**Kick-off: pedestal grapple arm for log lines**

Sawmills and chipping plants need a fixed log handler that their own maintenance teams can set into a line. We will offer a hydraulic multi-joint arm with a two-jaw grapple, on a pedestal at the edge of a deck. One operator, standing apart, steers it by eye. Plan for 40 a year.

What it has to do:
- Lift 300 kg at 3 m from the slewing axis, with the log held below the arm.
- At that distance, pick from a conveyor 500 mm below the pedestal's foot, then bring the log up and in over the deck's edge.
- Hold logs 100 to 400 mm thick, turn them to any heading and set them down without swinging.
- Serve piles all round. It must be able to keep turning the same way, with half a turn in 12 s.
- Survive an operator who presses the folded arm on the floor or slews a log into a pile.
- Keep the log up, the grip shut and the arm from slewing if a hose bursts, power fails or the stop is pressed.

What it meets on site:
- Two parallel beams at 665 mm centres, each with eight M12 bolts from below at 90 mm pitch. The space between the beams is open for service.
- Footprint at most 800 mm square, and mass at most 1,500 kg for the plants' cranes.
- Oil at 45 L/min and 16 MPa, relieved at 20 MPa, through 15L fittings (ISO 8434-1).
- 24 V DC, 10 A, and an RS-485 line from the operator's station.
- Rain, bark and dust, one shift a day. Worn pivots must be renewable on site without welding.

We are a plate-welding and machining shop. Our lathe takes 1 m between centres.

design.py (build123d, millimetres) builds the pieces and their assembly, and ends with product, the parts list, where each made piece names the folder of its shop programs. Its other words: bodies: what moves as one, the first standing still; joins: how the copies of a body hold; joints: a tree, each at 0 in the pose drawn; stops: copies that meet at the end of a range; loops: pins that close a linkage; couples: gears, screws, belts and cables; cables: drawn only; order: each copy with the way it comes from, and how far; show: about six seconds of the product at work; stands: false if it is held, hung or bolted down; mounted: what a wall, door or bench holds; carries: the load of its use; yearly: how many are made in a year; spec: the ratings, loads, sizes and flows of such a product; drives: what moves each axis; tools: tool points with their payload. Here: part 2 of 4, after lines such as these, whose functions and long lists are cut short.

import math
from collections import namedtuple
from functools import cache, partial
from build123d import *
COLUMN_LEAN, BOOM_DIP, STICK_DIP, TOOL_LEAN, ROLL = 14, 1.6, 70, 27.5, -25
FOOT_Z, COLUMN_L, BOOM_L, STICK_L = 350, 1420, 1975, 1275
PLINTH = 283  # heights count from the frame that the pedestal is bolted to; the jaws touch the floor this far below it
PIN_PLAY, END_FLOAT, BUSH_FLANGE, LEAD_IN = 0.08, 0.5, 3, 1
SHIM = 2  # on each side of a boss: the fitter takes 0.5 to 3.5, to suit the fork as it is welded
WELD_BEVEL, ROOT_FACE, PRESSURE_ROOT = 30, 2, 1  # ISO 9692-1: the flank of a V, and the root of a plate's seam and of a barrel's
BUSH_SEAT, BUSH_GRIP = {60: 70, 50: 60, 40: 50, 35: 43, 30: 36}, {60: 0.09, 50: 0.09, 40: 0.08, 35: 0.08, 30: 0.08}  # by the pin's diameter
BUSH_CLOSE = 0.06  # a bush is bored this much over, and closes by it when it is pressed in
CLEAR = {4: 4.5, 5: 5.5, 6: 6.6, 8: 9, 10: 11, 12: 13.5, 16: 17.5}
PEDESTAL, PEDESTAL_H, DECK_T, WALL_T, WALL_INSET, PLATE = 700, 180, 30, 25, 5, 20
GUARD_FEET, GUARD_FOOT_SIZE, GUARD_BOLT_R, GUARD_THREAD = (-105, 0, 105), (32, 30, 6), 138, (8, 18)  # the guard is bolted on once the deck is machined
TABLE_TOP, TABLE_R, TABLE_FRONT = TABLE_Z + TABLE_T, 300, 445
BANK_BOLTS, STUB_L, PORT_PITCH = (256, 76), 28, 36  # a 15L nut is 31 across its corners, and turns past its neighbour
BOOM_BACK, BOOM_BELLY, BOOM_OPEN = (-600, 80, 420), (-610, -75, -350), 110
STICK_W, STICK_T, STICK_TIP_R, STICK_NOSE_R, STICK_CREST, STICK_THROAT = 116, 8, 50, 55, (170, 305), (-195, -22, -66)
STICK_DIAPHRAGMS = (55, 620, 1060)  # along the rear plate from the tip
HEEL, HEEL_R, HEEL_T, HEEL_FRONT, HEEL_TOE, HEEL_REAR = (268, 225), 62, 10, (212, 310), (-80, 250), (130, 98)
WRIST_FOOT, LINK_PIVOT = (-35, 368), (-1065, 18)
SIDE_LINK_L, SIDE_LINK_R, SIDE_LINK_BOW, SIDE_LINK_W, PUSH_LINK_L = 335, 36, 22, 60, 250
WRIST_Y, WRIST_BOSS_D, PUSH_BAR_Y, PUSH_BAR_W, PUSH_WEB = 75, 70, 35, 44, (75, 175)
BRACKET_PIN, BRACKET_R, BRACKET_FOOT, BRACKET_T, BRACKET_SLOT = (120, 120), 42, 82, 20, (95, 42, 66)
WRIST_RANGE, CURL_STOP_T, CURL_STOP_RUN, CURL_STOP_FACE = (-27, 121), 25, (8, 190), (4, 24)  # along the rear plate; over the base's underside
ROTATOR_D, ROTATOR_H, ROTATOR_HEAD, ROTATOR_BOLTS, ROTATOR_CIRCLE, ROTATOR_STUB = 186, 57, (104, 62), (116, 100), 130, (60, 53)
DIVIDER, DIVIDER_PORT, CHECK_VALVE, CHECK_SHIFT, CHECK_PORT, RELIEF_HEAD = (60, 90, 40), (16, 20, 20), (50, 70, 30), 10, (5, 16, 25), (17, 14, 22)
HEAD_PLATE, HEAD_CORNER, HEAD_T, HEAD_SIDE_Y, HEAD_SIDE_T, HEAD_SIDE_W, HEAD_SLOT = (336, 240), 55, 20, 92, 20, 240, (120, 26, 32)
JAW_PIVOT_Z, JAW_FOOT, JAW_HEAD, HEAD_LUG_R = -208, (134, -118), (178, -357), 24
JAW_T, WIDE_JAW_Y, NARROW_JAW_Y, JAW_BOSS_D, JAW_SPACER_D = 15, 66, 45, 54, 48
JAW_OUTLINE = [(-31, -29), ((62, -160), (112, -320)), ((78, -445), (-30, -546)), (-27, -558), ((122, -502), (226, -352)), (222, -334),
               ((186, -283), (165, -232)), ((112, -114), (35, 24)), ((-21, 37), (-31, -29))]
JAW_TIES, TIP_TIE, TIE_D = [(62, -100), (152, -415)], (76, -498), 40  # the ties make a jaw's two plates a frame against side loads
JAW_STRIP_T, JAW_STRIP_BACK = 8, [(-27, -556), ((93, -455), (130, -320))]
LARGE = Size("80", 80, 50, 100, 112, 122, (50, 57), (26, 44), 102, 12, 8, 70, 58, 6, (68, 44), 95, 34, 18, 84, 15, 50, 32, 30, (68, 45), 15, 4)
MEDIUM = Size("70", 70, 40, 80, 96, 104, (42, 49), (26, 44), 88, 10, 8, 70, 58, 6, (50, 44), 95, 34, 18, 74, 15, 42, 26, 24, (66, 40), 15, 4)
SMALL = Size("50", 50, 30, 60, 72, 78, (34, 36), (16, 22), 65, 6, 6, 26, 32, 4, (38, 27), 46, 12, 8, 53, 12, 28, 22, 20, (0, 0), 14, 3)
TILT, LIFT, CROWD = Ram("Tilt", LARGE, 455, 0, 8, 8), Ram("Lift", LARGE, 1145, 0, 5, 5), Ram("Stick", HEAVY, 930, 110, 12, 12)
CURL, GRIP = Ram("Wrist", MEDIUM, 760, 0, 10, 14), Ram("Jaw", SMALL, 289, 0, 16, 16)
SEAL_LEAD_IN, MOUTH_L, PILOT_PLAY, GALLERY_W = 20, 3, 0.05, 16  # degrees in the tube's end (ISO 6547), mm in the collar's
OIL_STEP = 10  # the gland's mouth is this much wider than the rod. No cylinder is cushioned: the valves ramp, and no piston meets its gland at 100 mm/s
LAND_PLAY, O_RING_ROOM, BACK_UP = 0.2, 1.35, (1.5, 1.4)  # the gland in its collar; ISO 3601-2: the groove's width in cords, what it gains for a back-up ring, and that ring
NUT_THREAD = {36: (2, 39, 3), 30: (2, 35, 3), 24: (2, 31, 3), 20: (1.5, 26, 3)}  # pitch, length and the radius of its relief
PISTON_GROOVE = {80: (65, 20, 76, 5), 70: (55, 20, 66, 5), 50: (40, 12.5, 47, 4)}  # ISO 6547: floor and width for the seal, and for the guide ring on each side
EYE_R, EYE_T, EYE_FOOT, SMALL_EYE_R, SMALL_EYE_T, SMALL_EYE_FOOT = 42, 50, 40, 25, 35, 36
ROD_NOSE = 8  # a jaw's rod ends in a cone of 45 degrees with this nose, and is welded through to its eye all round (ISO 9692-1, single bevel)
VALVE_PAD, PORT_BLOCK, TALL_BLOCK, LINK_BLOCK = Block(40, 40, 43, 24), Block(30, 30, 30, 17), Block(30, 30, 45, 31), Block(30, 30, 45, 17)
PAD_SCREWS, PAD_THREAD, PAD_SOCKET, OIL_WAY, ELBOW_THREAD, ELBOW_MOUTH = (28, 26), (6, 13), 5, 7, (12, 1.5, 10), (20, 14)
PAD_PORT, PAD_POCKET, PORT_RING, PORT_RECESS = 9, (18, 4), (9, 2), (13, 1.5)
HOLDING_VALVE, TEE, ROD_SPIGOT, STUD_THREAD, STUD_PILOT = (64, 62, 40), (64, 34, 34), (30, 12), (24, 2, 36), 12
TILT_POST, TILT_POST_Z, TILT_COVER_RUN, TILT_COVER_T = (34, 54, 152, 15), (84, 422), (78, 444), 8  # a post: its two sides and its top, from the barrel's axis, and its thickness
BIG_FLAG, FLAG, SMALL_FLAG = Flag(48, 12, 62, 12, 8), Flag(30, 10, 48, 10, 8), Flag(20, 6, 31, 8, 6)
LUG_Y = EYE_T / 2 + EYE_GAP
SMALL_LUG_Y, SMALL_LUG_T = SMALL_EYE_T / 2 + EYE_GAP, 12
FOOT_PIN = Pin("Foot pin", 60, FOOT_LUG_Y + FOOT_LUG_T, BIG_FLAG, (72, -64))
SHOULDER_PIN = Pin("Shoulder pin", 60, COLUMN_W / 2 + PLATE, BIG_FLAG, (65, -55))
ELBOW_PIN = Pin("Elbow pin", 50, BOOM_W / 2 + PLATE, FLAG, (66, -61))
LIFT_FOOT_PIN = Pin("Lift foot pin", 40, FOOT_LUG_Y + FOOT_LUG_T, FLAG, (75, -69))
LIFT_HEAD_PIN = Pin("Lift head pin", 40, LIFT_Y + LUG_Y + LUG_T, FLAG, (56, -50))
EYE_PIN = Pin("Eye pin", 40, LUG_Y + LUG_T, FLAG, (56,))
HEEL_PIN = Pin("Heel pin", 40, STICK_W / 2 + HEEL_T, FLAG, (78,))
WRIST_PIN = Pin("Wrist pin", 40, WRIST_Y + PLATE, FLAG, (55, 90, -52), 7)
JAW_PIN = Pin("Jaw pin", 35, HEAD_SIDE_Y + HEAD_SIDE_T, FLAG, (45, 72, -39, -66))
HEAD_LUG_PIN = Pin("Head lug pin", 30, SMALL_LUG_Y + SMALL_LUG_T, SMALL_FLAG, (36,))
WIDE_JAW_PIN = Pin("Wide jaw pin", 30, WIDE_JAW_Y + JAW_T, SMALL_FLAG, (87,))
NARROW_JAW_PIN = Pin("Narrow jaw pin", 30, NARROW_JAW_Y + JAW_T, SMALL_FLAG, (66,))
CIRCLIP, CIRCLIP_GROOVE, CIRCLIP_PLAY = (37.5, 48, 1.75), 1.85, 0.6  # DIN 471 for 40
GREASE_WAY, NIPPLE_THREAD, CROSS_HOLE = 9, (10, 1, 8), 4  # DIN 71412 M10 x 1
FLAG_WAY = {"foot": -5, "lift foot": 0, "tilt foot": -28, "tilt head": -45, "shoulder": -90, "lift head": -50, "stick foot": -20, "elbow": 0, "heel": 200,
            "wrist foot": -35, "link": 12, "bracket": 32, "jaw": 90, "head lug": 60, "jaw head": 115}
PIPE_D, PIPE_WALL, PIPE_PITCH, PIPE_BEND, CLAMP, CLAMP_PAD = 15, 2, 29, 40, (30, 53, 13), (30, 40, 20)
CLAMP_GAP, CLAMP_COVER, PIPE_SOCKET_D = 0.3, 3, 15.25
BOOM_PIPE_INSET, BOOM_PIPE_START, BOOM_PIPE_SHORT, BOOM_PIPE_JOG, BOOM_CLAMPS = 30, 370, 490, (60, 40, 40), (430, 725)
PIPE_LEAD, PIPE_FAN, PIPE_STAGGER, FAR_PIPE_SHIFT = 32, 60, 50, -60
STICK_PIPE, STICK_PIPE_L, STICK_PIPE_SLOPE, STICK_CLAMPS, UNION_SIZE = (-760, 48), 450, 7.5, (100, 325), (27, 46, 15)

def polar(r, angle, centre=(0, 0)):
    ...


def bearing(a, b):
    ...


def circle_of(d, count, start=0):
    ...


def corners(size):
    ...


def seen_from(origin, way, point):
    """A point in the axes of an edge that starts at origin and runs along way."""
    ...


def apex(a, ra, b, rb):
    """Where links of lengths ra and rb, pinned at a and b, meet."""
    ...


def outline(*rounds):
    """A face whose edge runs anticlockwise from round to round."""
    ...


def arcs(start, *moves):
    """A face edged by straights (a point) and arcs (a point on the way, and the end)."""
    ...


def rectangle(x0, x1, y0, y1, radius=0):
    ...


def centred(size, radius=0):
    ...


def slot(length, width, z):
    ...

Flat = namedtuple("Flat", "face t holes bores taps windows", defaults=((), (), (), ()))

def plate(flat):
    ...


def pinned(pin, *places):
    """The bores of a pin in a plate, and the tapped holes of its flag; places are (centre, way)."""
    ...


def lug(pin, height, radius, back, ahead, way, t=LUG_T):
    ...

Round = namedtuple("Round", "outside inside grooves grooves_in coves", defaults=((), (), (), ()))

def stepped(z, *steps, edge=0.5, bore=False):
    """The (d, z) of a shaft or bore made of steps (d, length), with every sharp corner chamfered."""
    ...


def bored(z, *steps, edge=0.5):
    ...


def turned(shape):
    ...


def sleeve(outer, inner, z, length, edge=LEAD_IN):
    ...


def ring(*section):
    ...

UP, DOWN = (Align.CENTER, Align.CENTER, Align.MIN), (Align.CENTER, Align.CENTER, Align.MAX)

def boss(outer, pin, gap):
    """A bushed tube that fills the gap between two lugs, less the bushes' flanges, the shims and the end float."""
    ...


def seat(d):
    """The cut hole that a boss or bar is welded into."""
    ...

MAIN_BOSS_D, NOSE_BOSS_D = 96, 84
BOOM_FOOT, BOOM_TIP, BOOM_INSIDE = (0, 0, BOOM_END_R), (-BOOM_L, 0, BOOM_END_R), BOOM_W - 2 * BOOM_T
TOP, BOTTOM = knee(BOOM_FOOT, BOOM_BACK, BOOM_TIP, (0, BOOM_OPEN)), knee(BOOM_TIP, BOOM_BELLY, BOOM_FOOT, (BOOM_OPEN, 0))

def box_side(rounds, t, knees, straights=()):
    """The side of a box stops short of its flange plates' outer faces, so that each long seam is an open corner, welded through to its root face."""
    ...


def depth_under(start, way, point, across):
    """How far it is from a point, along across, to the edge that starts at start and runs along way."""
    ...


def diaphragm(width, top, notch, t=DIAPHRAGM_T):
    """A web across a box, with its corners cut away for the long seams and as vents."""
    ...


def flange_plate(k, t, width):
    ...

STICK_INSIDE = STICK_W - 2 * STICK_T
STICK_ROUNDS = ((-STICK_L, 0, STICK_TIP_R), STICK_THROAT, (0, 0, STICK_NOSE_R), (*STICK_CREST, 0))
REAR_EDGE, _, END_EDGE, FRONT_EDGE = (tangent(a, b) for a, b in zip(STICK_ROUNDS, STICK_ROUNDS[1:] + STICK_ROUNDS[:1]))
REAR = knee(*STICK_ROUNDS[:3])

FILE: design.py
STICK_SIDE = Flat(box_side(STICK_ROUNDS, STICK_T, [REAR], (END_EDGE, FRONT_EDGE)), STICK_T, holes=[(seat(NOSE_BOSS_D), [(0, 0)]), (seat(WRIST_BOSS_D), [(-STICK_L, 0), LINK_PIVOT])])
STICK_END, STICK_FRONT = (Flat(rectangle(start, math.dist(*edge[:2]) - short, -STICK_INSIDE / 2, STICK_INSIDE / 2), STICK_T) for edge, start, short in ((END_EDGE, 0, 15), (FRONT_EDGE, 6, 0)))
NOSE_BOSS, WRIST_BOSS = boss(NOSE_BOSS_D, ELBOW_PIN, BOOM_INSIDE), boss(WRIST_BOSS_D, WRIST_PIN, 2 * WRIST_Y)
HEEL_PLATE = Flat(outline((*HEEL_TOE, 0), (*HEEL_REAR, 12), (*HEEL, HEEL_R), (*HEEL_FRONT, 0)), HEEL_T, **pinned(HEEL_PIN, (HEEL, FLAG_WAY["heel"])))
HEEL_BOSS = sleeve(72, HEEL_PIN.d, 0, STICK_W / 2 - LUG_Y)
WRIST_ON_FRONT = seen_from(FRONT_EDGE[0], FRONT_EDGE[2], WRIST_FOOT)
WRIST_FOOT_LUG = lug(EYE_PIN, -WRIST_ON_FRONT[1], 44, 95, 135, FLAG_WAY["wrist foot"])


def stick_station(s):
    way = REAR_EDGE[2]
    point = polar(STICK_T, way + 90, polar(s, way, REAR_EDGE[0]))
    return point, way, depth_under(polar(STICK_T, FRONT_EDGE[2] + 90, FRONT_EDGE[0]), FRONT_EDGE[2], point, way + 90)


def curl_stop():
    """Stands on the rear plate, beside the side wall; its face lies flat on the edge of the curled bracket's base."""
    turn = WRIST_RANGE[1] - STICK_DIP - TOOL_LEAN
    low, high = (polar(math.dist(BRACKET_PIN, (BRACKET_FOOT, z)), bearing(BRACKET_PIN, (BRACKET_FOOT, z)) + turn, (-STICK_L, 0)) for z in CURL_STOP_FACE)
    start, end = CURL_STOP_RUN
    return Flat(arcs((start, 0), *[seen_from(REAR.start, REAR.way, corner) for corner in (high, low)], (end, -STICK_T), (end, 0)), CURL_STOP_T)


def knuckle_at(wrist):
    """The pin of side links, push link and rod, when the wrist stands at that angle."""
    return apex(LINK_PIVOT, SIDE_LINK_L, polar(2 * BRACKET_PIN[0], 180 - STICK_DIP - TOOL_LEAN + wrist, (-STICK_L, 0)), PUSH_LINK_L)


STICK_WEBS = [diaphragm(STICK_INSIDE, math.floor(stick_station(s)[2] - 1), 10) for s in STICK_DIAPHRAGMS]


@cache
def make_stick_side():
    return plate(STICK_SIDE)


@cache
def make_stick_rear():
    return flange_plate(REAR, STICK_T, STICK_INSIDE)


@cache
def make_stick_end():
    return plate(STICK_END)


@cache
def make_stick_front():
    return plate(STICK_FRONT)


@cache
def make_stick_tip_web():
    return plate(STICK_WEBS[0])


@cache
def make_stick_middle_web():
    return plate(STICK_WEBS[1])


@cache
def make_stick_root_web():
    return plate(STICK_WEBS[2])


@cache
def make_nose_boss():
    return turned(NOSE_BOSS)


@cache
def make_wrist_boss():
    return turned(WRIST_BOSS)


@cache
def make_heel_plate():
    return plate(HEEL_PLATE)


@cache
def make_heel_boss():
    return turned(HEEL_BOSS)


@cache
def make_wrist_foot_lug():
    return plate(WRIST_FOOT_LUG)


@cache
def make_curl_stop():
    return plate(curl_stop())


# ---------------------------------------------------------------- wrist
LINK_PINS = [((0, 0), -FLAG_WAY["link"]), ((SIDE_LINK_L, 0), 180 + FLAG_WAY["link"])]


def side_link():
    """Bowed away from the stick's tip; the pins lie on the x axis."""
    with BuildSketch() as face:
        SlotArc(Edge.make_three_point_arc((0, 0), (SIDE_LINK_L / 2, -SIDE_LINK_BOW), (SIDE_LINK_L, 0)), SIDE_LINK_W)
        with Locations((0, 0), (SIDE_LINK_L, 0)):
            Circle(SIDE_LINK_R)
    return Flat(face.sketch, PLATE, **pinned(WRIST_PIN, *LINK_PINS))


PUSH_R = WRIST_BOSS_D / 2 + 9
PUSH_BAR = Flat(outline((0, 0, PUSH_R), *[(x, -PUSH_BAR_W / 2 - 40, -40) for x in PUSH_WEB], (PUSH_LINK_L, 0, PUSH_R), *[(x, PUSH_BAR_W / 2 + 40, -40) for x in PUSH_WEB[::-1]]), PLATE,
                holes=[(seat(WRIST_BOSS_D), [(0, 0), (PUSH_LINK_L, 0)])])
PUSH_WEB_PLATE = Flat(rectangle(*PUSH_WEB, -PUSH_BAR_Y, PUSH_BAR_Y), STICK_T)
PUSH_BOSS = sleeve(WRIST_BOSS_D, BUSH_SEAT[WRIST_PIN.d], 0, WRIST_Y - END_FLOAT - SHIM - LUG_Y)
BRACKET_PINS = [((side * BRACKET_PIN[0], BRACKET_PIN[1]), -90 - side * FLAG_WAY["bracket"]) for side in (-1, 1)]
BRACKET_SIDE = Flat(outline((-BRACKET_FOOT, 0, 0), (BRACKET_FOOT, 0, 0), (*BRACKET_PINS[1][0], BRACKET_R), (0, 260, -120), (*BRACKET_PINS[0][0], BRACKET_R)), PLATE,
                    windows=[slot(*BRACKET_SLOT)], **pinned(WRIST_PIN, *BRACKET_PINS))
BRACKET_BASE = Flat(centred((2 * BRACKET_FOOT, 2 * WRIST_Y)), BRACKET_T, holes=[(ROTATOR_HEAD[0] + 1, [(0, 0)]), (CLEAR[16], corners(ROTATOR_BOLTS))])
ROTATOR_HOLES, ROTATOR_SPLIT, ROTATOR_END = circle_of(ROTATOR_CIRCLE, 6, 30), 35, -ROTATOR_H - ROTATOR_STUB[1]
ROTATOR_PORTS = [(x, y) for y, x in corners((PORT_PITCH, PORT_PITCH))]


@cache
def make_side_link():
    return plate(side_link())


@cache
def make_push_bar():
    return plate(PUSH_BAR)


@cache
def make_push_web():
    return plate(PUSH_WEB_PLATE)


@cache
def make_push_boss():
    return turned(PUSH_BOSS)


@cache
def make_bracket_side():
    return plate(BRACKET_SIDE)


@cache
def make_bracket_base():
    return plate(BRACKET_BASE)


@cache
def make_rotator_housing():
    with BuildPart() as part:
        add(turned(Round(stepped(-ROTATOR_SPLIT, (ROTATOR_D - 12, ROTATOR_SPLIT - 24), (ROTATOR_D, 24), ROTATOR_HEAD, edge=2), bored(-ROTATOR_SPLIT, (80.1, ROTATOR_SPLIT + 50), (0, ROTATOR_HEAD[1] - 50)))))
        with Locations(*corners(ROTATOR_BOLTS)):
            Cylinder(16 / 2, 26, align=DOWN, mode=Mode.SUBTRACT)
        with Locations(*[(x, y, ROTATOR_HEAD[1]) for x, y in ROTATOR_PORTS]):
            Cylinder(10, 16, align=UP)
    return part.part


@cache
def make_rotator_shaft():
    with BuildPart() as part:
        add(turned(Round(stepped(ROTATOR_END, ROTATOR_STUB, (ROTATOR_D - 22, ROTATOR_H - ROTATOR_SPLIT - 1), (80, ROTATOR_SPLIT + 50.95), edge=1))))
        with Locations(*ROTATOR_HOLES):
            Hole(16 / 2)
        with Locations(*[(x, y, ROTATOR_END) for x, y in corners(PAD_SCREWS)]):
            Cylinder(PAD_THREAD[0] / 2, PAD_THREAD[1], align=UP, mode=Mode.SUBTRACT)
    return part.part


def side_port(block, side, x, z, way):
    """The place of an elbow in the near (-1) or far (+1) side of a block; its outlet points that many degrees from +x toward +z."""
    return Plane((x, side * block[1] / 2, z), x_dir=(polar(1, way)[0], 0, polar(1, way)[1]), z_dir=(0, side, 0)).location


# The divider hangs with its top at z = 0; the elbows lean up toward the head plate
DIVIDER_PORTS = {(end, side): side_port(DIVIDER, side, end * DIVIDER_PORT[0], DIVIDER_PORT[1], -90 + end * (90 - DIVIDER_PORT[2])) for end in (-1, 1) for side in (-1, 1)}
CHECK_PORTS = {side: side_port(CHECK_VALVE, side, *CHECK_PORT[:2], CHECK_PORT[2] - 90) for side in (-1, 1)}


@cache
def make_flow_divider():
    """Flanged on the two passages in the end of the rotator's shaft; each side has a closing and an opening port."""
    with BuildPart() as part:
        Box(*DIVIDER, align=UP)
        with Locations(*DIVIDER_PORTS.values()):
            Cylinder(ELBOW_THREAD[0] / 2, ELBOW_THREAD[2], align=DOWN, mode=Mode.SUBTRACT)
        with Locations(*corners(PAD_SCREWS)):
            Hole(CLEAR[6] / 2)
    return part.part


# ---------------------------------------------------------------- grapple
HEAD_UNDER = -ROTATOR_H - HEAD_T
HEAD_TOP = Flat(centred(HEAD_PLATE, HEAD_CORNER), HEAD_T, holes=[(ROTATOR_STUB[0] + 1, [(0, 0)]), (CLEAR[16], ROTATOR_HOLES)])
HEAD_SIDE = Flat(outline((HEAD_SIDE_W / 2, 0, 0), (-HEAD_SIDE_W / 2, 0, 0), (0, JAW_PIVOT_Z - HEAD_UNDER, 36)), HEAD_SIDE_T,
                 windows=[slot(*HEAD_SLOT[:2], -HEAD_SLOT[2])], **pinned(JAW_PIN, ((0, JAW_PIVOT_Z - HEAD_UNDER), FLAG_WAY["jaw"])))
HEAD_LUG = Flat(outline((29, 0, 0), (-45, 0, 0), (0, JAW_FOOT[1] - HEAD_UNDER, HEAD_LUG_R)), SMALL_LUG_T, **pinned(HEAD_LUG_PIN, ((0, JAW_FOOT[1] - HEAD_UNDER), FLAG_WAY["head lug"])))
JAW_PLATE = Flat(arcs(*JAW_OUTLINE), JAW_T, holes=[(seat(JAW_BOSS_D), [(0, 0)])], **pinned(WIDE_JAW_PIN, (JAW_HEAD, FLAG_WAY["jaw head"])))
NARROW_HUB = sleeve(JAW_BOSS_D, BUSH_SEAT[JAW_PIN.d], -NARROW_JAW_Y - JAW_T - 2, 2 * (NARROW_JAW_Y + JAW_T + 2))
WIDE_HUB_Y = NARROW_HUB.outside[-1][1] + SHIM + END_FLOAT
WIDE_HUB = sleeve(JAW_BOSS_D, BUSH_SEAT[JAW_PIN.d], 0, HEAD_SIDE_Y - END_FLOAT - SHIM - WIDE_HUB_Y)
JAW_STRIP = Flat(arcs(JAW_OUTLINE[1][1], JAW_OUTLINE[2], *JAW_STRIP_BACK), JAW_STRIP_T)
WIDE_SPACER, NARROW_SPACER = (sleeve(JAW_SPACER_D, WIDE_JAW_PIN.d, 0, y - SMALL_LUG_Y) for y in (WIDE_JAW_Y, NARROW_JAW_Y))


def bar(d, length, bore=0):
    with BuildPart() as part:
        Cylinder(d / 2, length, align=UP)
        if bore:
            Hole(bore / 2)
    return part.part


@cache
def make_head_top():
    return plate(HEAD_TOP)


@cache
def make_head_side():
    return plate(HEAD_SIDE)


@cache
def make_head_lug():
    return plate(HEAD_LUG)


@cache
def make_jaw_plate():
    return plate(JAW_PLATE)


@cache
def make_jaw_strip():
    return plate(JAW_STRIP)


@cache
def make_narrow_hub():
    return turned(NARROW_HUB)


@cache
def make_wide_hub():
    return turned(WIDE_HUB)


@cache
def make_wide_spacer():
    return turned(WIDE_SPACER)


@cache
def make_narrow_spacer():
    return turned(NARROW_SPACER)


@cache
def make_wide_tie():
    return bar(TIE_D, 2 * WIDE_JAW_Y)


@cache
def make_narrow_tie():
    return bar(TIE_D, 2 * NARROW_JAW_Y)


# ---------------------------------------------------------------- pins and bushes
def pin_shape(pin):
    length = 2 * pin.half + pin.proud
    return Round(stepped(-length, (pin.d - PIN_PLAY, length), (pin.flag.spigot, pin.flag.t + pin.flag.stand), edge=1),
                 grooves=[(CIRCLIP[0], -2 * pin.half - CIRCLIP_PLAY - CIRCLIP_GROOVE, CIRCLIP_GROOVE)] * (pin is WRIST_PIN))


def grease_ways(pin):
    """For each greased end: its z, the way out of it and the depth of its way."""
    ends = ((pin.flag.t + pin.flag.stand, 1, pin.flag.stand), (-2 * pin.half - pin.proud, -1, 0))
    return [(z, out, stand + max(out * g for g in pin.greased) + 4) for z, out, stand in ends if any(out * g > 0 for g in pin.greased)]


def cross_holes(pin):
    return [(pin.flag.t if g > 0 else -2 * pin.half - pin.proud) - g for g in pin.greased]


def pin_piece(pin):
    with BuildPart() as part:
        add(turned(pin_shape(pin)))
        for z, out, depth in grease_ways(pin):
            with Locations(Pos(0, 0, z) * Rot(90 - 90 * out, 0, 0)):
                CounterBoreHole(GREASE_WAY / 2, NIPPLE_THREAD[0] / 2, NIPPLE_THREAD[2], depth)
        with Locations(*[Pos(0, 0, z) * Rot(0, 90, 0) for z in cross_holes(pin)]):
            Cylinder(CROSS_HOLE / 2, pin.d, align=UP, mode=Mode.SUBTRACT)
    return part.part


def flag_flat(flag, face):
    return Flat(face, flag.t, holes=[(flag.spigot + 0.5, [(0, 0)]), (CLEAR[flag.bolt], [(flag.reach, 0)])])


BIG_FLAG_PLATE = flag_flat(BIG_FLAG, rectangle(-42, BIG_FLAG.reach + 26, -38, 38, 10))
FLAG_PLATE = flag_flat(FLAG, outline((0, 0, 28), (FLAG.reach, 0, 15)))
SMALL_FLAG_PLATE = flag_flat(SMALL_FLAG, outline((0, 0, 17), (SMALL_FLAG.reach, 0, 10.5)))
SEAL_RECESS = (6, 4)  # on the diameter, deep


def flanged_bush(d, length):
    return Round(stepped(-length, (BUSH_SEAT[d] + BUSH_GRIP[d], length), (BUSH_SEAT[d] + 16, BUSH_FLANGE)),
                 bored(-length, (d + BUSH_CLOSE, length + BUSH_FLANGE - SEAL_RECESS[1]), (d + SEAL_RECESS[0], SEAL_RECESS[1])))


def plain_bush(d, length):
    return sleeve(BUSH_SEAT[d] + BUSH_GRIP[d], d + BUSH_CLOSE, -length / 2, length, 0.5)._replace(grooves_in=[(d + 2, -2, 4)])


@cache
def dust_seal(d):
    return ring((d + SEAL_RECESS[0], 0), (d + SEAL_RECESS[0], 3.5), (d - 0.6, 3.5), (d - 0.6, 2.5), (d + 2, 0))


def shim_size(d):
    """Bore and outside."""
    return d + 0.5, JAW_BOSS_D if d == JAW_PIN.d else BUSH_SEAT[d] + 16


@cache
def shim(d):
    bore, outside = shim_size(d)
    return ring((bore, 0), (outside, 0), (outside, SHIM), (bore, SHIM))


MAIN_BUSH, ELBOW_BUSH, WRIST_BUSH = flanged_bush(60, 60), flanged_bush(50, 50), flanged_bush(40, 40)
EYE_BUSH, JAW_BUSH, SMALL_EYE_BUSH = plain_bush(40, 46), plain_bush(35, 24), plain_bush(30, SMALL_EYE_T - 2)


@cache
def make_foot_pin():
    return pin_piece(FOOT_PIN)


@cache
def make_shoulder_pin():
    return pin_piece(SHOULDER_PIN)


@cache
def make_elbow_pin():
    return pin_piece(ELBOW_PIN)


@cache
def make_lift_foot_pin():
    return pin_piece(LIFT_FOOT_PIN)


@cache
def make_lift_head_pin():
    return pin_piece(LIFT_HEAD_PIN)


@cache
def make_eye_pin():
    return pin_piece(EYE_PIN)


@cache
def make_heel_pin():
    return pin_piece(HEEL_PIN)


@cache
def make_wrist_pin():
    return pin_piece(WRIST_PIN)


@cache
def make_jaw_pin():
    return pin_piece(JAW_PIN)


@cache
def make_head_lug_pin():
    return pin_piece(HEAD_LUG_PIN)


@cache
def make_wide_jaw_pin():
    return pin_piece(WIDE_JAW_PIN)


@cache
def make_narrow_jaw_pin():
    return pin_piece(NARROW_JAW_PIN)


@cache
def make_big_flag():
    return plate(BIG_FLAG_PLATE)


@cache
def make_flag():
    return plate(FLAG_PLATE)


@cache
def make_small_flag():
    return plate(SMALL_FLAG_PLATE)


@cache
def make_main_bush():
    return turned(MAIN_BUSH)


@cache
def make_elbow_bush():
    return turned(ELBOW_BUSH)


@cache
def make_wrist_bush():
    return turned(WRIST_BUSH)


@cache
def make_eye_bush():
    return turned(EYE_BUSH)


@cache
def make_jaw_bush():
    return turned(JAW_BUSH)


@cache
def make_small_eye_bush():
    return turned(SMALL_EYE_BUSH)


@cache
def make_circlip():
    return ring((CIRCLIP[0], 0), (CIRCLIP[1], 0), CIRCLIP[1:], CIRCLIP[::2])


@cache
def make_grease_nipple():
    with BuildPart() as part:
        add(turned(Round(stepped(-5.5, (NIPPLE_THREAD[0], 5.5), (5, 8), (6.5, 3), edge=0.3))))
        with BuildSketch():
            RegularPolygon(5.5, 6, major_radius=False)
        extrude(amount=3)
    return part.part


# ---------------------------------------------------------------- cylinders
def tube_span(ram):
    s = ram.size
    return s.eye + s.cap_l, ram.face - s.flange - s.collar_l + s.socket


def stroke(ram):
    s = ram.size
    return tube_span(ram)[1] - s.socket + s.nose - tube_span(ram)[0] - s.spigot - s.piston - ram.stop


def closed_length(ram):
    return ram.face + ram.size.out + ram.size.neck[1] + ram.size.eye


def rod_length(ram):
    """From the piston's shoulder to the neck."""
    return ram.face + ram.size.out - tube_span(ram)[0] - ram.size.spigot - ram.size.piston


def port_span(ram):
    """The z of the cap's port and of the collar's."""
    s = ram.size
    return s.eye + s.ports[0], ram.face - s.flange - s.collar_l + s.ports[1]


def gland_holes(s):
    return circle_of(s.circle, s.screws, 180 / s.screws)


def port_d(s):
    return ELBOW_THREAD[0] if s is SMALL else OIL_WAY + 1


def weld_flank(s, outer):
    """The root's diameter and the flank's length of the V between tube and cap, which is welded through onto the cap's spigot."""
    root = s.bore + 2 * PRESSURE_ROOT
    return root, (outer - root) / 2 * math.tan(math.radians(WELD_BEVEL))


def cap_shape(s):
    (root, flank), spigot = weld_flank(s, s.cap), stepped(s.cap_l, (s.bore - 0.3, s.spigot))
    return Round([*stepped(0, (s.cap, s.cap_l))[:2], (s.cap, s.cap_l - flank), (root, s.cap_l), (s.bore - 0.3, s.cap_l), *spigot[2:]], bored(0, (0, s.cap_l + s.spigot - s.pocket[1]), s.pocket))


def tube_shape(ram):
    """Bevelled for the cap; at the other end a spigot, true to the bore, centres the collar, and a cone leads the piston's seal in."""
    s, length = ram.size, tube_span(ram)[1] - tube_span(ram)[0]
    (root, flank), lead = weld_flank(s, s.tube), (s.throat - s.bore) / 2 / math.tan(math.radians(SEAL_LEAD_IN))
    spigot = s.tube - 1 - PILOT_PLAY
    return Round([(root, 0), (s.tube, flank), (s.tube, length - s.socket - 2), (spigot, length - s.socket - 1), *stepped(0, (spigot, length))[2:]],
                 [(s.bore, 0), (s.bore, length - lead), (s.throat, length)])


def collar_shape(s):
    inside = bored(0, (s.tube - 1, s.socket), (s.throat, s.collar_l - s.socket))
    return Round(stepped(0, (s.collar, s.collar_l), edge=1), [*inside[:-2], (s.throat, s.collar_l - MOUTH_L), (s.throat + 2, s.collar_l)])


WIPER = (10, 5)  # the wiper's recess on the diameter, and deep


def seal_section(s):
    return 4 if s is SMALL else 5


def gland_shape(s):
    """z = 0 is the face that bears on the collar. On the arm's cylinders the nose is a pilot in the tube's own bore, and the oil leaves by its wide mouth, a cross hole and a gallery."""
    inside, width = s.collar_l - s.nose, O_RING_ROOM * s.cord + BACK_UP[0]
    o_ring_groove = (s.throat - (5 if s is SMALL else 6.5), -8 - width, width)
    wiper_seat, seal_groove = (s.rod + WIPER[0], WIPER[1]), (s.rod + 2 * seal_section(s), -6, 8)
    if s is SMALL:
        held = s.collar_l - s.ports[1] - port_d(s) / 2 - 1
        return Round(stepped(-inside, (s.bore - 8, inside - held), (s.throat - 0.08, held), (s.collar, s.flange), edge=1),
                     bored(-inside, (s.rod, inside + s.flange - WIPER[1]), wiper_seat, edge=1), [o_ring_groove], [seal_groove])
    held = s.collar_l - s.ports[1] - GALLERY_W / 2
    mouth = inside - held - 2
    return Round(stepped(-inside, (s.bore - PILOT_PLAY, inside - held), (s.throat - LAND_PLAY, held), (s.collar, s.flange), edge=1),
                 bored(-inside, (s.rod + OIL_STEP, mouth), (s.rod, inside - mouth + s.flange - WIPER[1]), wiper_seat, edge=1),
                 [o_ring_groove, (s.bore - 8, -held - GALLERY_W, GALLERY_W)], [seal_groove])


def piston_shape(s, stop=0):
    """z = 0 is the rod's shoulder."""
    floor, width, step, guide = PISTON_GROOVE[s.bore]
    return Round(stepped(-s.piston, (s.bore - 1, s.piston), *[(s.bore - 10, stop)] * bool(stop)), bored(-s.piston, (s.seat, s.piston), *[(s.rod + 1, stop)] * bool(stop)),
                 grooves=[(step, -(s.piston + width) / 2 - guide, width + 2 * guide), (floor, -(s.piston + width) / 2, width)], grooves_in=[(s.seat + 5, -10, 4)])


def piston_end(s, *rest, pilot=0):
    """The thread for the nut, its rounded relief and the piston's seat, up to z = 0, and the steps that follow."""
    pitch, length, radius = NUT_THREAD[s.nut]
    return Round(stepped(-s.piston - length, (s.nut, length + radius), (s.seat - PILOT_PLAY, s.piston - radius + pilot), *rest, edge=1), coves=[(s.nut - 1.5 * pitch, radius - s.piston, radius)])


def rod_shape(ram):
    s = ram.size
    steps = [(s.rod - PIN_PLAY, rod_length(ram)), *[(ROD_SPIGOT[0] - 0.1, ROD_SPIGOT[1])] * (s is not SMALL)]
    if ram is LIFT:  # too long for the lathe with its piston's seat, which is a screwed-in stud on a pilot
        return Round(stepped(0, *steps, edge=1), [*bored(0, (s.seat, STUD_PILOT))[:2], (s.seat, STUD_PILOT), (STUD_THREAD[0], STUD_PILOT), (STUD_THREAD[0], STUD_PILOT + STUD_THREAD[2] + 4)])
    shape = piston_end(s, *steps)
    if s is SMALL:
        diameter, length = steps[0]
        return shape._replace(outside=[*shape.outside[:-2], (diameter, length - (diameter - ROD_NOSE) / 2), (ROD_NOSE, length)])
    return shape


def stud_shape():
    diameter, pitch, length = STUD_THREAD
    shape = piston_end(LARGE, (diameter, length), pilot=STUD_PILOT)
    return shape._replace(coves=[*shape.coves, (diameter - 1.5 * pitch, STUD_PILOT + pitch, pitch)])


def neck_shape(s):
    return Round(stepped(0, s.neck, edge=1), bored(0, (ROD_SPIGOT[0], ROD_SPIGOT[1] + 1), (0, s.neck[1] - ROD_SPIGOT[1] - 1)))


def ported(s, collar):
    """A cap or a collar. Its flat runs right through, so that the torch reaches all round the block on it."""
    with BuildPart() as part:
        add(turned(collar_shape(s) if collar else cap_shape(s)))
        with Locations(Pos(s.flats[collar], 0, s.ports[collar]) * Rot(0, 90, 0)):
            Box(2 * s.collar_l, s.collar, s.collar, align=UP, mode=Mode.SUBTRACT)
            Cylinder(port_d(s) / 2, s.flats[collar], align=DOWN, mode=Mode.SUBTRACT)
        if collar:
            with Locations(*[(x, y, s.collar_l) for x, y in gland_holes(s)]):
                Cylinder(s.screw / 2, GLAND_THREAD[s.screw], align=DOWN, mode=Mode.SUBTRACT)
    return part.part


def gland(s):
    with BuildPart() as part:
        add(turned(gland_shape(s)))
        with Locations(*gland_holes(s)):
            Hole(CLEAR[s.screw] / 2)
        if s is not SMALL:
            with Locations(Pos(0, 0, s.ports[1] - s.collar_l) * Rot(0, 90, 0)):
                Hole(port_d(s) / 2)
    return part.part


def barrel_tube(ram):
    return turned(tube_shape(ram))

def feed_length(ram):
    return port_span(ram)[1] - port_span(ram)[0] - (VALVE_PAD.length + PORT_BLOCK.length) / 2 + 2 * PAD_SOCKET - 1


def feed_pipe(ram):
    return bar(PIPE_D, feed_length(ram), PIPE_D - 2 * PIPE_WALL)


@cache
def rod_seal(s):
    inner, outer = s.rod, s.rod + 2 * seal_section(s)
    return ring((inner, 7), (outer, 7), (outer, 3), (outer, 0), (outer - 3, 0), ((inner + outer) / 2, 3.5), (inner + 2, 0), (inner - 1.4, 0), (inner, 3))


@cache
def wiper(s):
    """A lip in a steel case, which is pressed into the gland's face."""
    outer, high = s.rod + WIPER[0], WIPER[1]
    return ring((s.rod + 4, 0), (outer, 0), (outer, high), (s.rod - 1, high), (s.rod - 1, high - 1), (s.rod + 4, high - 2))


@cache
def piston_seal(s):
    floor, width, step, guide = PISTON_GROOVE[s.bore]
    inner, outer, lip = width / 2 - 0.1, width / 2 + guide - 0.1, s.bore + 0.15 * (s.bore - floor)
    half = [(floor, inner), (step, inner), (step, outer), (s.bore - 0.1, outer), (s.bore - 0.1, width / 4), (lip, width / 8)]
    return ring(*half, *[(d, -z) for d, z in half[::-1]])


@cache
def back_up_ring(s):
    """Shuts the gap behind the gland's O-ring, on the side away from the oil."""
    floor = gland_shape(s).grooves[0][0]
    return ring((floor, 0), (s.throat, 0), (s.throat, BACK_UP[1]), (floor, BACK_UP[1]))


@cache
def o_ring(bore, cord):
    with BuildPart() as part:
        Torus((bore + cord) / 2, cord / 2)
    return part.part


GLAND_THREAD = {8: 20, 6: 16}
EYE = Flat(outline((-EYE_FOOT / 2, -LARGE.eye, 0), (EYE_FOOT / 2, -LARGE.eye, 0), (0, 0, EYE_R)), EYE_T, bores=[(BUSH_SEAT[40], [(0, 0)])])
SMALL_EYE = Flat(outline((-SMALL_EYE_FOOT / 2, -SMALL.eye, 0), (SMALL_EYE_FOOT / 2, -SMALL.eye, 0), (0, 0, SMALL_EYE_R)), SMALL_EYE_T, bores=[(BUSH_SEAT[30], [(0, 0)])])


def port_block(block):
    """Stands on a cylinder's flat, over its port; the feed pipe goes in at +x."""
    length, width, height, pipe_z = block
    with BuildPart() as part:
        Box(length, width, height, align=UP)
        with Locations(Pos(length / 2, 0, pipe_z) * Rot(0, 90, 0)):
            CounterBoreHole(OIL_WAY / 2, PIPE_SOCKET_D / 2, PAD_SOCKET, length / 2 - (PAD_PORT if block is VALVE_PAD else -OIL_WAY))
            with Locations((0, 0, -PAD_SOCKET)):
                Cone(0, PIPE_SOCKET_D / 2, 0.3 * PIPE_SOCKET_D, align=DOWN, mode=Mode.SUBTRACT)
        if block is VALVE_PAD:
            with Locations((-PAD_PORT, 0, 0)):
                Hole(OIL_WAY / 2)
            with Locations((-PAD_PORT / 2, 0, 0)):
                Cylinder(PAD_POCKET[0] / 2, PAD_POCKET[1], align=UP, mode=Mode.SUBTRACT)
                with Locations((0, 0, PAD_POCKET[1])):
                    Cone(PAD_POCKET[0] / 2, 0, 0.3 * PAD_POCKET[0], align=UP, mode=Mode.SUBTRACT)
            with Locations((PAD_PORT, 0, height)):
                Cylinder(OIL_WAY / 2, height - pipe_z + OIL_WAY, align=DOWN, mode=Mode.SUBTRACT)
            with Locations((PAD_PORT, 0, pipe_z - OIL_WAY)):
                Cone(0, OIL_WAY / 2, 0.3 * OIL_WAY, align=DOWN, mode=Mode.SUBTRACT)
            with Locations(*[(x, y, height) for x, y in corners(PAD_SCREWS)]):
                Cylinder(PAD_THREAD[0] / 2, PAD_THREAD[1], align=DOWN, mode=Mode.SUBTRACT)
        elif block is LINK_BLOCK:
            with Locations((0, 0, height)):
                CounterBoreHole(OIL_WAY / 2, ELBOW_THREAD[0] / 2, ELBOW_THREAD[2])
        else:
            Cylinder(OIL_WAY / 2, pipe_z + OIL_WAY / 2 + 1, align=UP, mode=Mode.SUBTRACT)
    return part.part


@cache
def make_port_block():
    return port_block(PORT_BLOCK)


@cache
def make_tall_port_block():
    return port_block(TALL_BLOCK)


@cache
def make_link_block():
    return port_block(LINK_BLOCK)


@cache
def make_valve_pad():
    return port_block(VALVE_PAD)


TILT_COVER_HOLES = [(side * (TILT_POST[0] + TILT_POST[1]) / 2, z + TILT_POST[3] / 2) for z in TILT_POST_Z for side in (-1, 1)]
TILT_COVER = Flat(rectangle(-TILT_POST[1], TILT_POST[1], *TILT_COVER_RUN, 6), TILT_COVER_T, holes=[(CLEAR[GUARD_THREAD[0]], TILT_COVER_HOLES)])


def tilt_post(d):
    """Stands on a cap or collar of that diameter, beside the valve; its end is tapped for the cover's bolt."""
    near, far, top, t = TILT_POST
    foot = lambda y: (math.sqrt(d ** 2 / 4 - y ** 2), y)
    with BuildPart() as part:
        add(plate(Flat(arcs(foot(near), (top, near), (top, far), foot(far), (foot((near + far) / 2), foot(near))), t)))
        with Locations(Pos(top, (near + far) / 2, t / 2) * Rot(0, 90, 0)):
            Cylinder(GUARD_THREAD[0] / 2, GUARD_THREAD[1], align=DOWN, mode=Mode.SUBTRACT)
    return part.part


@cache
def make_cap_post():
    return tilt_post(LARGE.cap)


@cache
def make_collar_post():
    return tilt_post(LARGE.collar)


@cache
def make_tilt_cover():
    return plate(TILT_COVER)


@cache
def make_holding_valve():
    """Line 0 feeds the pad's port at -x and line 1 the one at +x. Each has a port in the +x end and in both sides; those that aren't used are plugged flush."""
    length, width, height = HOLDING_VALVE
    with BuildPart() as part:
        Box(length, width, height, align=UP)
        with BuildSketch(Plane.YZ.offset(-length / 2)):
            with Locations((-PORT_PITCH / 2, height / 2), (PORT_PITCH / 2, height / 2)):
                RegularPolygon(9, 6, major_radius=False, rotation=30)
        extrude(amount=-24)
        with Locations(*corners(PAD_SCREWS)):
            Hole(CLEAR[6] / 2)
        with Locations(*[Pos(side * PAD_PORT, 0, 0) * Rot(180, 0, 0) for side in (-1, 1)]):
            CounterBoreHole(OIL_WAY / 2, PORT_RECESS[0] / 2, PORT_RECESS[1], height / 2)
    return part.part


@cache
def make_teed_valve():
    """A holding valve with a run tee in each end port."""
    run, branch_at, branch = TEE
    with BuildPart() as part:
        add(make_holding_valve())
        with Locations(*[(HOLDING_VALVE[0] / 2, side * PORT_PITCH / 2, HOLDING_VALVE[2] / 2) for side in (-1, 1)]):
            with Locations(Rot(0, 90, 0)):
                Cylinder(10, run, align=UP)
            with Locations((branch_at, 0, 0)):
                Cylinder(9, branch, align=UP)
    return part.part


@cache
def make_check_valve():
    """Sits on a jaw cylinder's cap, on its hollow bolt. The two hexagons in its end are the relief cartridges, one for each side of the piston."""
    flats, length, y = RELIEF_HEAD
    with BuildPart() as part:
        with Locations((CHECK_SHIFT, 0, 0)):
            Box(*CHECK_VALVE, align=UP)
        Cylinder(ELBOW_THREAD[0] / 2, 8, align=DOWN)
        with BuildSketch(Plane.XY.offset(CHECK_VALVE[2])):
            RegularPolygon(8.5, 6, major_radius=False)
        extrude(amount=6)
        with BuildSketch(Plane.YZ.offset(CHECK_SHIFT + CHECK_VALVE[0] / 2)):
            with Locations((-y, CHECK_PORT[1]), (y, CHECK_PORT[1])):
                RegularPolygon(flats / 2, 6, major_radius=False)
        extrude(amount=length)
        with Locations(*CHECK_PORTS.values()):
            Cylinder(ELBOW_THREAD[0] / 2, ELBOW_THREAD[2], align=DOWN, mode=Mode.SUBTRACT)
    return part.part


@cache
def make_port_elbow():
    with BuildPart() as part:
        Cylinder(ELBOW_THREAD[0] / 2, 8, align=DOWN)
        Cylinder(8.5, 22, align=UP)
        with Locations(Pos(0, 0, ELBOW_MOUTH[1]) * Rot(0, 90, 0)):
            Cylinder(7, ELBOW_MOUTH[0], align=UP)
    return part.part


@cache
def make_eye():
    return plate(EYE)


@cache
def make_small_eye():
    return plate(SMALL_EYE)


@cache
def make_cap_80():
    return ported(LARGE, collar=False)


@cache
def make_collar_80():
    return ported(LARGE, collar=True)


@cache
def make_gland_80():
    return gland(LARGE)


@cache
def make_piston_80():
    return turned(piston_shape(LARGE))


@cache
def make_neck_80():
    return turned(neck_shape(LARGE))


@cache
def make_cap_70():
    return ported(MEDIUM, collar=False)


@cache
def make_collar_70():
    return ported(MEDIUM, collar=True)


@cache
def make_gland_70():
    return gland(MEDIUM)


@cache
def make_piston_70():
    return turned(piston_shape(MEDIUM))


@cache
def make_neck_70():
    return turned(neck_shape(MEDIUM))


@cache
def make_cap_50():
    return ported(SMALL, collar=False)


@cache
def make_collar_50():
    return ported(SMALL, collar=True)


@cache
def make_gland_50():
    return gland(SMALL)


@cache
def make_piston_50():
    return turned(piston_shape(SMALL))


@cache
def make_stop_piston():
    return turned(piston_shape(CROWD.size, CROWD.stop))


@cache
def make_tilt_tube():
    return barrel_tube(TILT)


@cache
def make_tilt_rod():
    return turned(rod_shape(TILT))


@cache
def make_tilt_feed_pipe():
    return feed_pipe(TILT)


@cache
def make_lift_tube():
    return barrel_tube(LIFT)


@cache
def make_lift_rod():
    return turned(rod_shape(LIFT))


@cache
def make_piston_stud():
    return turned(stud_shape())


@cache
def make_lift_feed_pipe():
    return feed_pipe(LIFT)


@cache
def make_stick_tube():
    return barrel_tube(CROWD)


@cache
def make_stick_rod():
    return turned(rod_shape(CROWD))


@cache
def make_stick_feed_pipe():
    return feed_pipe(CROWD)


@cache
def make_wrist_tube():
    return barrel_tube(CURL)


@cache
def make_wrist_rod():
    return turned(rod_shape(CURL))


@cache
def make_wrist_feed_pipe():
    return feed_pipe(CURL)


@cache
def make_jaw_tube():
    return barrel_tube(GRIP)


@cache
def make_jaw_rod():
    return turned(rod_shape(GRIP))


# ---------------------------------------------------------------- pipes and clamps
CLAMP_STRAIGHT = CLAMP[0] + 10


def pipe_fan(row, jog):
    """How much nearer the boom's foot a pipe turns up."""
    return PIPE_FAN * (row + jog / 2)


def boom_pipe_moves(row, jog):
    """(straight, bend angle, bend radius) along the boom's upper edge; row 0 is the upper pipe."""
    drop, angle, tail = BOOM_PIPE_JOG
    radius, second = TOP.radius - BOOM_PIPE_INSET - (row - 0.5) * PIPE_PITCH, TOP.second + BOOM_OPEN - BOOM_PIPE_SHORT
    radius -= CLAMP_STRAIGHT / 2 / math.tan(math.radians(TOP.angle / 4))
    second += CLAMP_STRAIGHT / 2
    moves = [(PIPE_LEAD + row * PIPE_PITCH, -90, PIPE_BEND), (TOP.first - BOOM_PIPE_START + pipe_fan(row, jog) + CLAMP_STRAIGHT / 2, TOP.angle / 2, radius), (CLAMP_STRAIGHT, TOP.angle / 2, radius)]
    stagger = (1 - row) * PIPE_PITCH * math.tan(math.radians(angle / 2))
    slant = (drop - 2 * PIPE_BEND * (1 - math.cos(math.radians(angle)))) / math.sin(math.radians(angle))
    return moves + ([(second + stagger, angle, PIPE_BEND), (slant, -angle, PIPE_BEND), (tail - stagger + (1 - row) * PIPE_STAGGER, 0, 0)] if jog else [(second - row * PIPE_STAGGER, 0, 0)])


def walk(moves):
    """The edges of a pipe's centre line in the XY plane, and where and which way it ends."""
    here, way, edges = (0, 0), 0, []
    for length, angle, radius in moves:
        edges.append((here, here := polar(length, way, here)))
        if angle:
            side = math.copysign(90, angle)
            centre = polar(radius, way + side, here)
            edges.append((here, polar(radius, way - side + angle / 2, centre), here := polar(radius, way - side + angle, centre)))
            way += angle
    return edges, here, way


def pipe(moves):
    with BuildPart() as part:
        with BuildLine() as path:
            for points in walk(moves)[0]:
                Line(*points) if len(points) == 2 else ThreePointArc(*points)
        with BuildSketch(Plane.YZ):
            Circle(PIPE_D / 2)
            Circle(PIPE_D / 2 - PIPE_WALL, mode=Mode.SUBTRACT)
        sweep(path=path.wire())
    return part.part


@cache
def make_upper_pipe():
    return pipe(boom_pipe_moves(0, False))


@cache
def make_lower_pipe():
    return pipe(boom_pipe_moves(1, False))


@cache
def make_upper_offset_pipe():
    return pipe(boom_pipe_moves(0, True))


@cache
def make_lower_offset_pipe():
    return pipe(boom_pipe_moves(1, True))


@cache
def make_stick_pipe():
    return pipe([(STICK_PIPE_L, 0, 0)])


CLAMP_PLATE = Flat(centred(CLAMP_PAD), CLAMP_PAD[2], taps=[(8, [(0, 0)])])


@cache
def make_clamp_pad():
    return plate(CLAMP_PLATE)


def clamp_half(cover):
    """The pipes lie along x on z = 0; the halves stop short of each other, so that the bolt squeezes the pipes."""
    with BuildPart() as part:
        with Locations((0, 0, CLAMP_GAP)):
            Box(*CLAMP[:2], CLAMP[2] - CLAMP_GAP + cover, align=UP)
        with Locations(*[Pos(0, side * PIPE_PITCH / 2, 0) * Rot(0, 90, 0) for side in (-1, 1)]):
            Cylinder(PIPE_D / 2, CLAMP[0], mode=Mode.SUBTRACT)
        Hole(CLEAR[8] / 2)
    return part.part


@cache
def make_clamp_half():
    return clamp_half(0)


@cache
def make_clamp_cap():
    return clamp_half(CLAMP_COVER)


@cache
def make_pipe_union():
    flats, length, socket = UNION_SIZE
    with BuildPart() as part:
        with Locations((0, 0, -socket)):
            Cylinder(11, length, align=UP)
        with BuildSketch(Plane.XY.offset(-socket), Plane.XY.offset(length - 2 * socket)):
            RegularPolygon(flats / 2, 6, major_radius=False)
        extrude(amount=socket)
        Cylinder(PIPE_D / 2, socket, align=DOWN, mode=Mode.SUBTRACT)
        Hole(PIPE_D / 2 - PIPE_WALL)
    return part.part


# ---------------------------------------------------------------- screws and nuts
@cache
def cap_screw(d, length):
    """ISO 4762."""
    head, key = {3: (5.5, 2.5), 4: (7, 3), 5: (8.5, 4), 6: (10, 5), 8: (13, 6), 10: (16, 8), 12: (18, 10), 16: (24, 14)}[d]
    with BuildPart() as part:
        Cylinder(head / 2, d, align=UP)
        Cylinder(d / 2, length, align=DOWN)
        with BuildSketch(Plane.XY.offset(d)):
            RegularPolygon(key / 2, 6, major_radius=False)
        extrude(amount=-0.55 * d, mode=Mode.SUBTRACT)
    return part.part


@cache
def hexagon_bolt(d, length):
    """ISO 4017."""
    flats, head = {8: (13, 5.3), 10: (16, 6.4), 12: (18, 7.5), 16: (24, 10)}[d]
    with BuildPart() as part:
        with BuildSketch():
            RegularPolygon(flats / 2, 6, major_radius=False)
        extrude(amount=head)
        Cylinder(d / 2, length, align=DOWN)
    return part.part


@cache
def hexagon_nut(d, flats, height, collar=0):
    with BuildPart() as part:
        with BuildSketch():
            RegularPolygon(flats / 2, 6, major_radius=False)
        extrude(amount=height)
        Cylinder(0.47 * flats, height + collar, align=UP)
        Hole(d / 2)
    return part.part


# ---------------------------------------------------------------- where everything stands
def frame(x, z, angle=0):
    """A side view's origin and turn (anticlockwise as seen from -y)."""
    return Pos(x, 0, z) * Rot(0, -angle, 0)


def facing(side, y=0):
    """z points outward on the near (-1) or far (+1) side."""
    return Pos(0, side * y, 0) * Rot(-90 * side, 0, 0)


def pair(origin, y, t):
    """A flat piece on the near and on the far side, their inner faces at y."""
    return [origin * facing(-1, y), origin * facing(-1, -y - t)]


def spot(origin, x=0, y=0, z=0):
    return (origin * Pos(x, y, z)).position


def above_floor(point):
    return [round(v, 3) for v in point + Vector(0, 0, PLINTH)]


def towards(origin, x, y, z):
    return [round(v, 5) for v in (spot(origin, x, y, z) - origin.position).normalized()]


WORLD, UPRIGHT, FLIPPED = Location(), Plane.YZ.location, Rot(180, 0, 0)
TABLE = frame(0, TABLE_TOP)
COLUMN = frame(0, FOOT_Z, -COLUMN_LEAN)
BOOM = COLUMN * frame(0, COLUMN_L, COLUMN_LEAN + BOOM_DIP)
STICK = BOOM * frame(-BOOM_L, 0, STICK_DIP - BOOM_DIP)
BRACKET = STICK * frame(-STICK_L, 0, -STICK_DIP - TOOL_LEAN) * frame(-BRACKET_PIN[0], -BRACKET_PIN[1])
HEAD = BRACKET * Rot(0, 0, ROLL)
JAWS = {"narrow": HEAD * Pos(0, 0, JAW_PIVOT_Z), "wide": HEAD * Pos(0, 0, JAW_PIVOT_Z) * Rot(0, 0, 180)}
PUSH_FOOT = polar(2 * BRACKET_PIN[0], 180 - STICK_DIP - TOOL_LEAN, (-STICK_L, 0))
KNUCKLE = knuckle_at(0)
SIDE_LINK, PUSH_LINK = (STICK * frame(*foot, bearing(foot, KNUCKLE)) for foot in (LINK_PIVOT, PUSH_FOOT))
X, Y, Z = (1, 0, 0), (0, 1, 0), (0, 0, 1)
NEAR, FAR, BELOW, AHEAD = (0, -1, 0), (0, 1, 0), (0, 0, -1), (-1, 0, 0)

AT, BODIES, JOINS, JOINTS, LOOPS, STOPS, DRIVES = {}, {"pedestal": []}, [], [], [], [], []


def place(piece, body, *places):
    """Records copies of a piece on a body, and gives their names."""
    first = len(AT.setdefault(piece, [])) + 1
    AT[piece] += [Pos(0, 0, PLINTH) * at for at in places]
    names = [f"{piece}-{first + k}" for k in range(len(places))]
    BODIES.setdefault(body, []).extend(names)
    return names


def join(kind, these, those):
    JOINS.extend([a, b, kind] for a in these for b in those)


def weld(piece, body, to, *places):
    """MAG welds: fillets, but for the V seams of column, caps and jaw rods and the open corners of boom and stick, which are filled; TIG round the port blocks and feed pipes."""
    names = place(piece, body, *places)
    join("weld", names, to)
    return names


def put(names, origin, way, travel=300, **more):
    return {"put": list(names), "from": towards(origin, *way), "travel": travel, **more}


def opened(names):
    return {"put": list(names), "in_place": "opened"}  # a seal or circlip is stretched or folded into its groove by hand


def aside(name, steps, origin, way, travel=400):
    return [{"group": name, "steps": steps}, put(["@" + name], origin, way, travel)]


def screwed(piece, body, origin, centres, z=0, travel=90):
    """Screws through a pattern of holes, heads on the +z side."""
    return put(place(piece, body, *[origin * Pos(x, y, z) for x, y in centres]), origin, Z, travel)


def shimmed(kind, body, face):
    """A shim, stuck on with grease until the pin is in."""
    return put(place(f"{kind} shim", body, face), face, Z, 20)


def bushed(boss_name, body, origin, kind, half):
    """Flanged bushes with their dust seals, pressed into both ends of a boss, and the shims beside them."""
    steps = []
    for side in (-1, 1):
        end = origin * facing(side, half)
        bush, seal = place(f"{kind} bush", body, end), place(f"{kind} dust seal", body, end * Pos(0, 0, BUSH_FLANGE - SEAL_RECESS[1]))
        join("press", bush, boss_name + seal)  # the seal is sold oversize, and drawn as fitted
        steps += [put(bush, end, Z, 80), put(seal, end, Z, 20), shimmed(kind, body, end * Pos(0, 0, BUSH_FLANGE))]
    return steps


def pin_in(pin, body, origin, centre, way, side=-1):
    """A pin with its flag and grease nipples is pushed in from one side and locked by a bolt."""
    end = origin * frame(*centre, way) * facing(side, pin.half)
    shaft = place(pin.name, body, end)
    flag = weld("Jaw flag" if pin is JAW_PIN else {BIG_FLAG: "Big flag", FLAG: "Flag", SMALL_FLAG: "Small flag"}[pin.flag], body, shaft, end)
    steps = [{"put": shaft}, put(flag, end, Z, 30)]
    steps += [put(place("Grease nipple", body, end * Pos(0, 0, z) * Rot(90 - 90 * out, 0, 0)), end, (0, 0, out), 20) for z, out, _ in grease_ways(pin)]
    steps = aside(shaft[0] + " with flag", steps, end, Z, 2 * pin.half + 30)
    steps += [screwed(f"Flag bolt M{pin.flag.bolt}", body, end, [(pin.flag.reach, 0)], pin.flag.t, 30)]
    return steps + ([opened(place("Circlip", body, end * Pos(0, 0, -2 * pin.half - CIRCLIP_PLAY - (CIRCLIP_GROOVE + CIRCLIP[2]) / 2)))] if pin is WRIST_PIN else [])


def hinge(name, on, moves, origin, centre, axis=NEAR, **more):
    JOINTS.append({"name": name, "type": "hinge", "on": on, "moves": moves, "at": above_floor(spot(origin * frame(*centre))), "axis": towards(origin, *axis), **more})


Fitted = namedtuple("Fitted", "name steps origin ram length tube piston valve pads")


def post_places(origin, z, *sides):
    """Where the tilt cover's posts stand on a barrel, on its +y (1) or -y (-1) side."""
    return [origin * (Pos(0, 0, z) if side > 0 else Pos(0, 0, z + TILT_POST[3]) * FLIPPED) for side in sides]
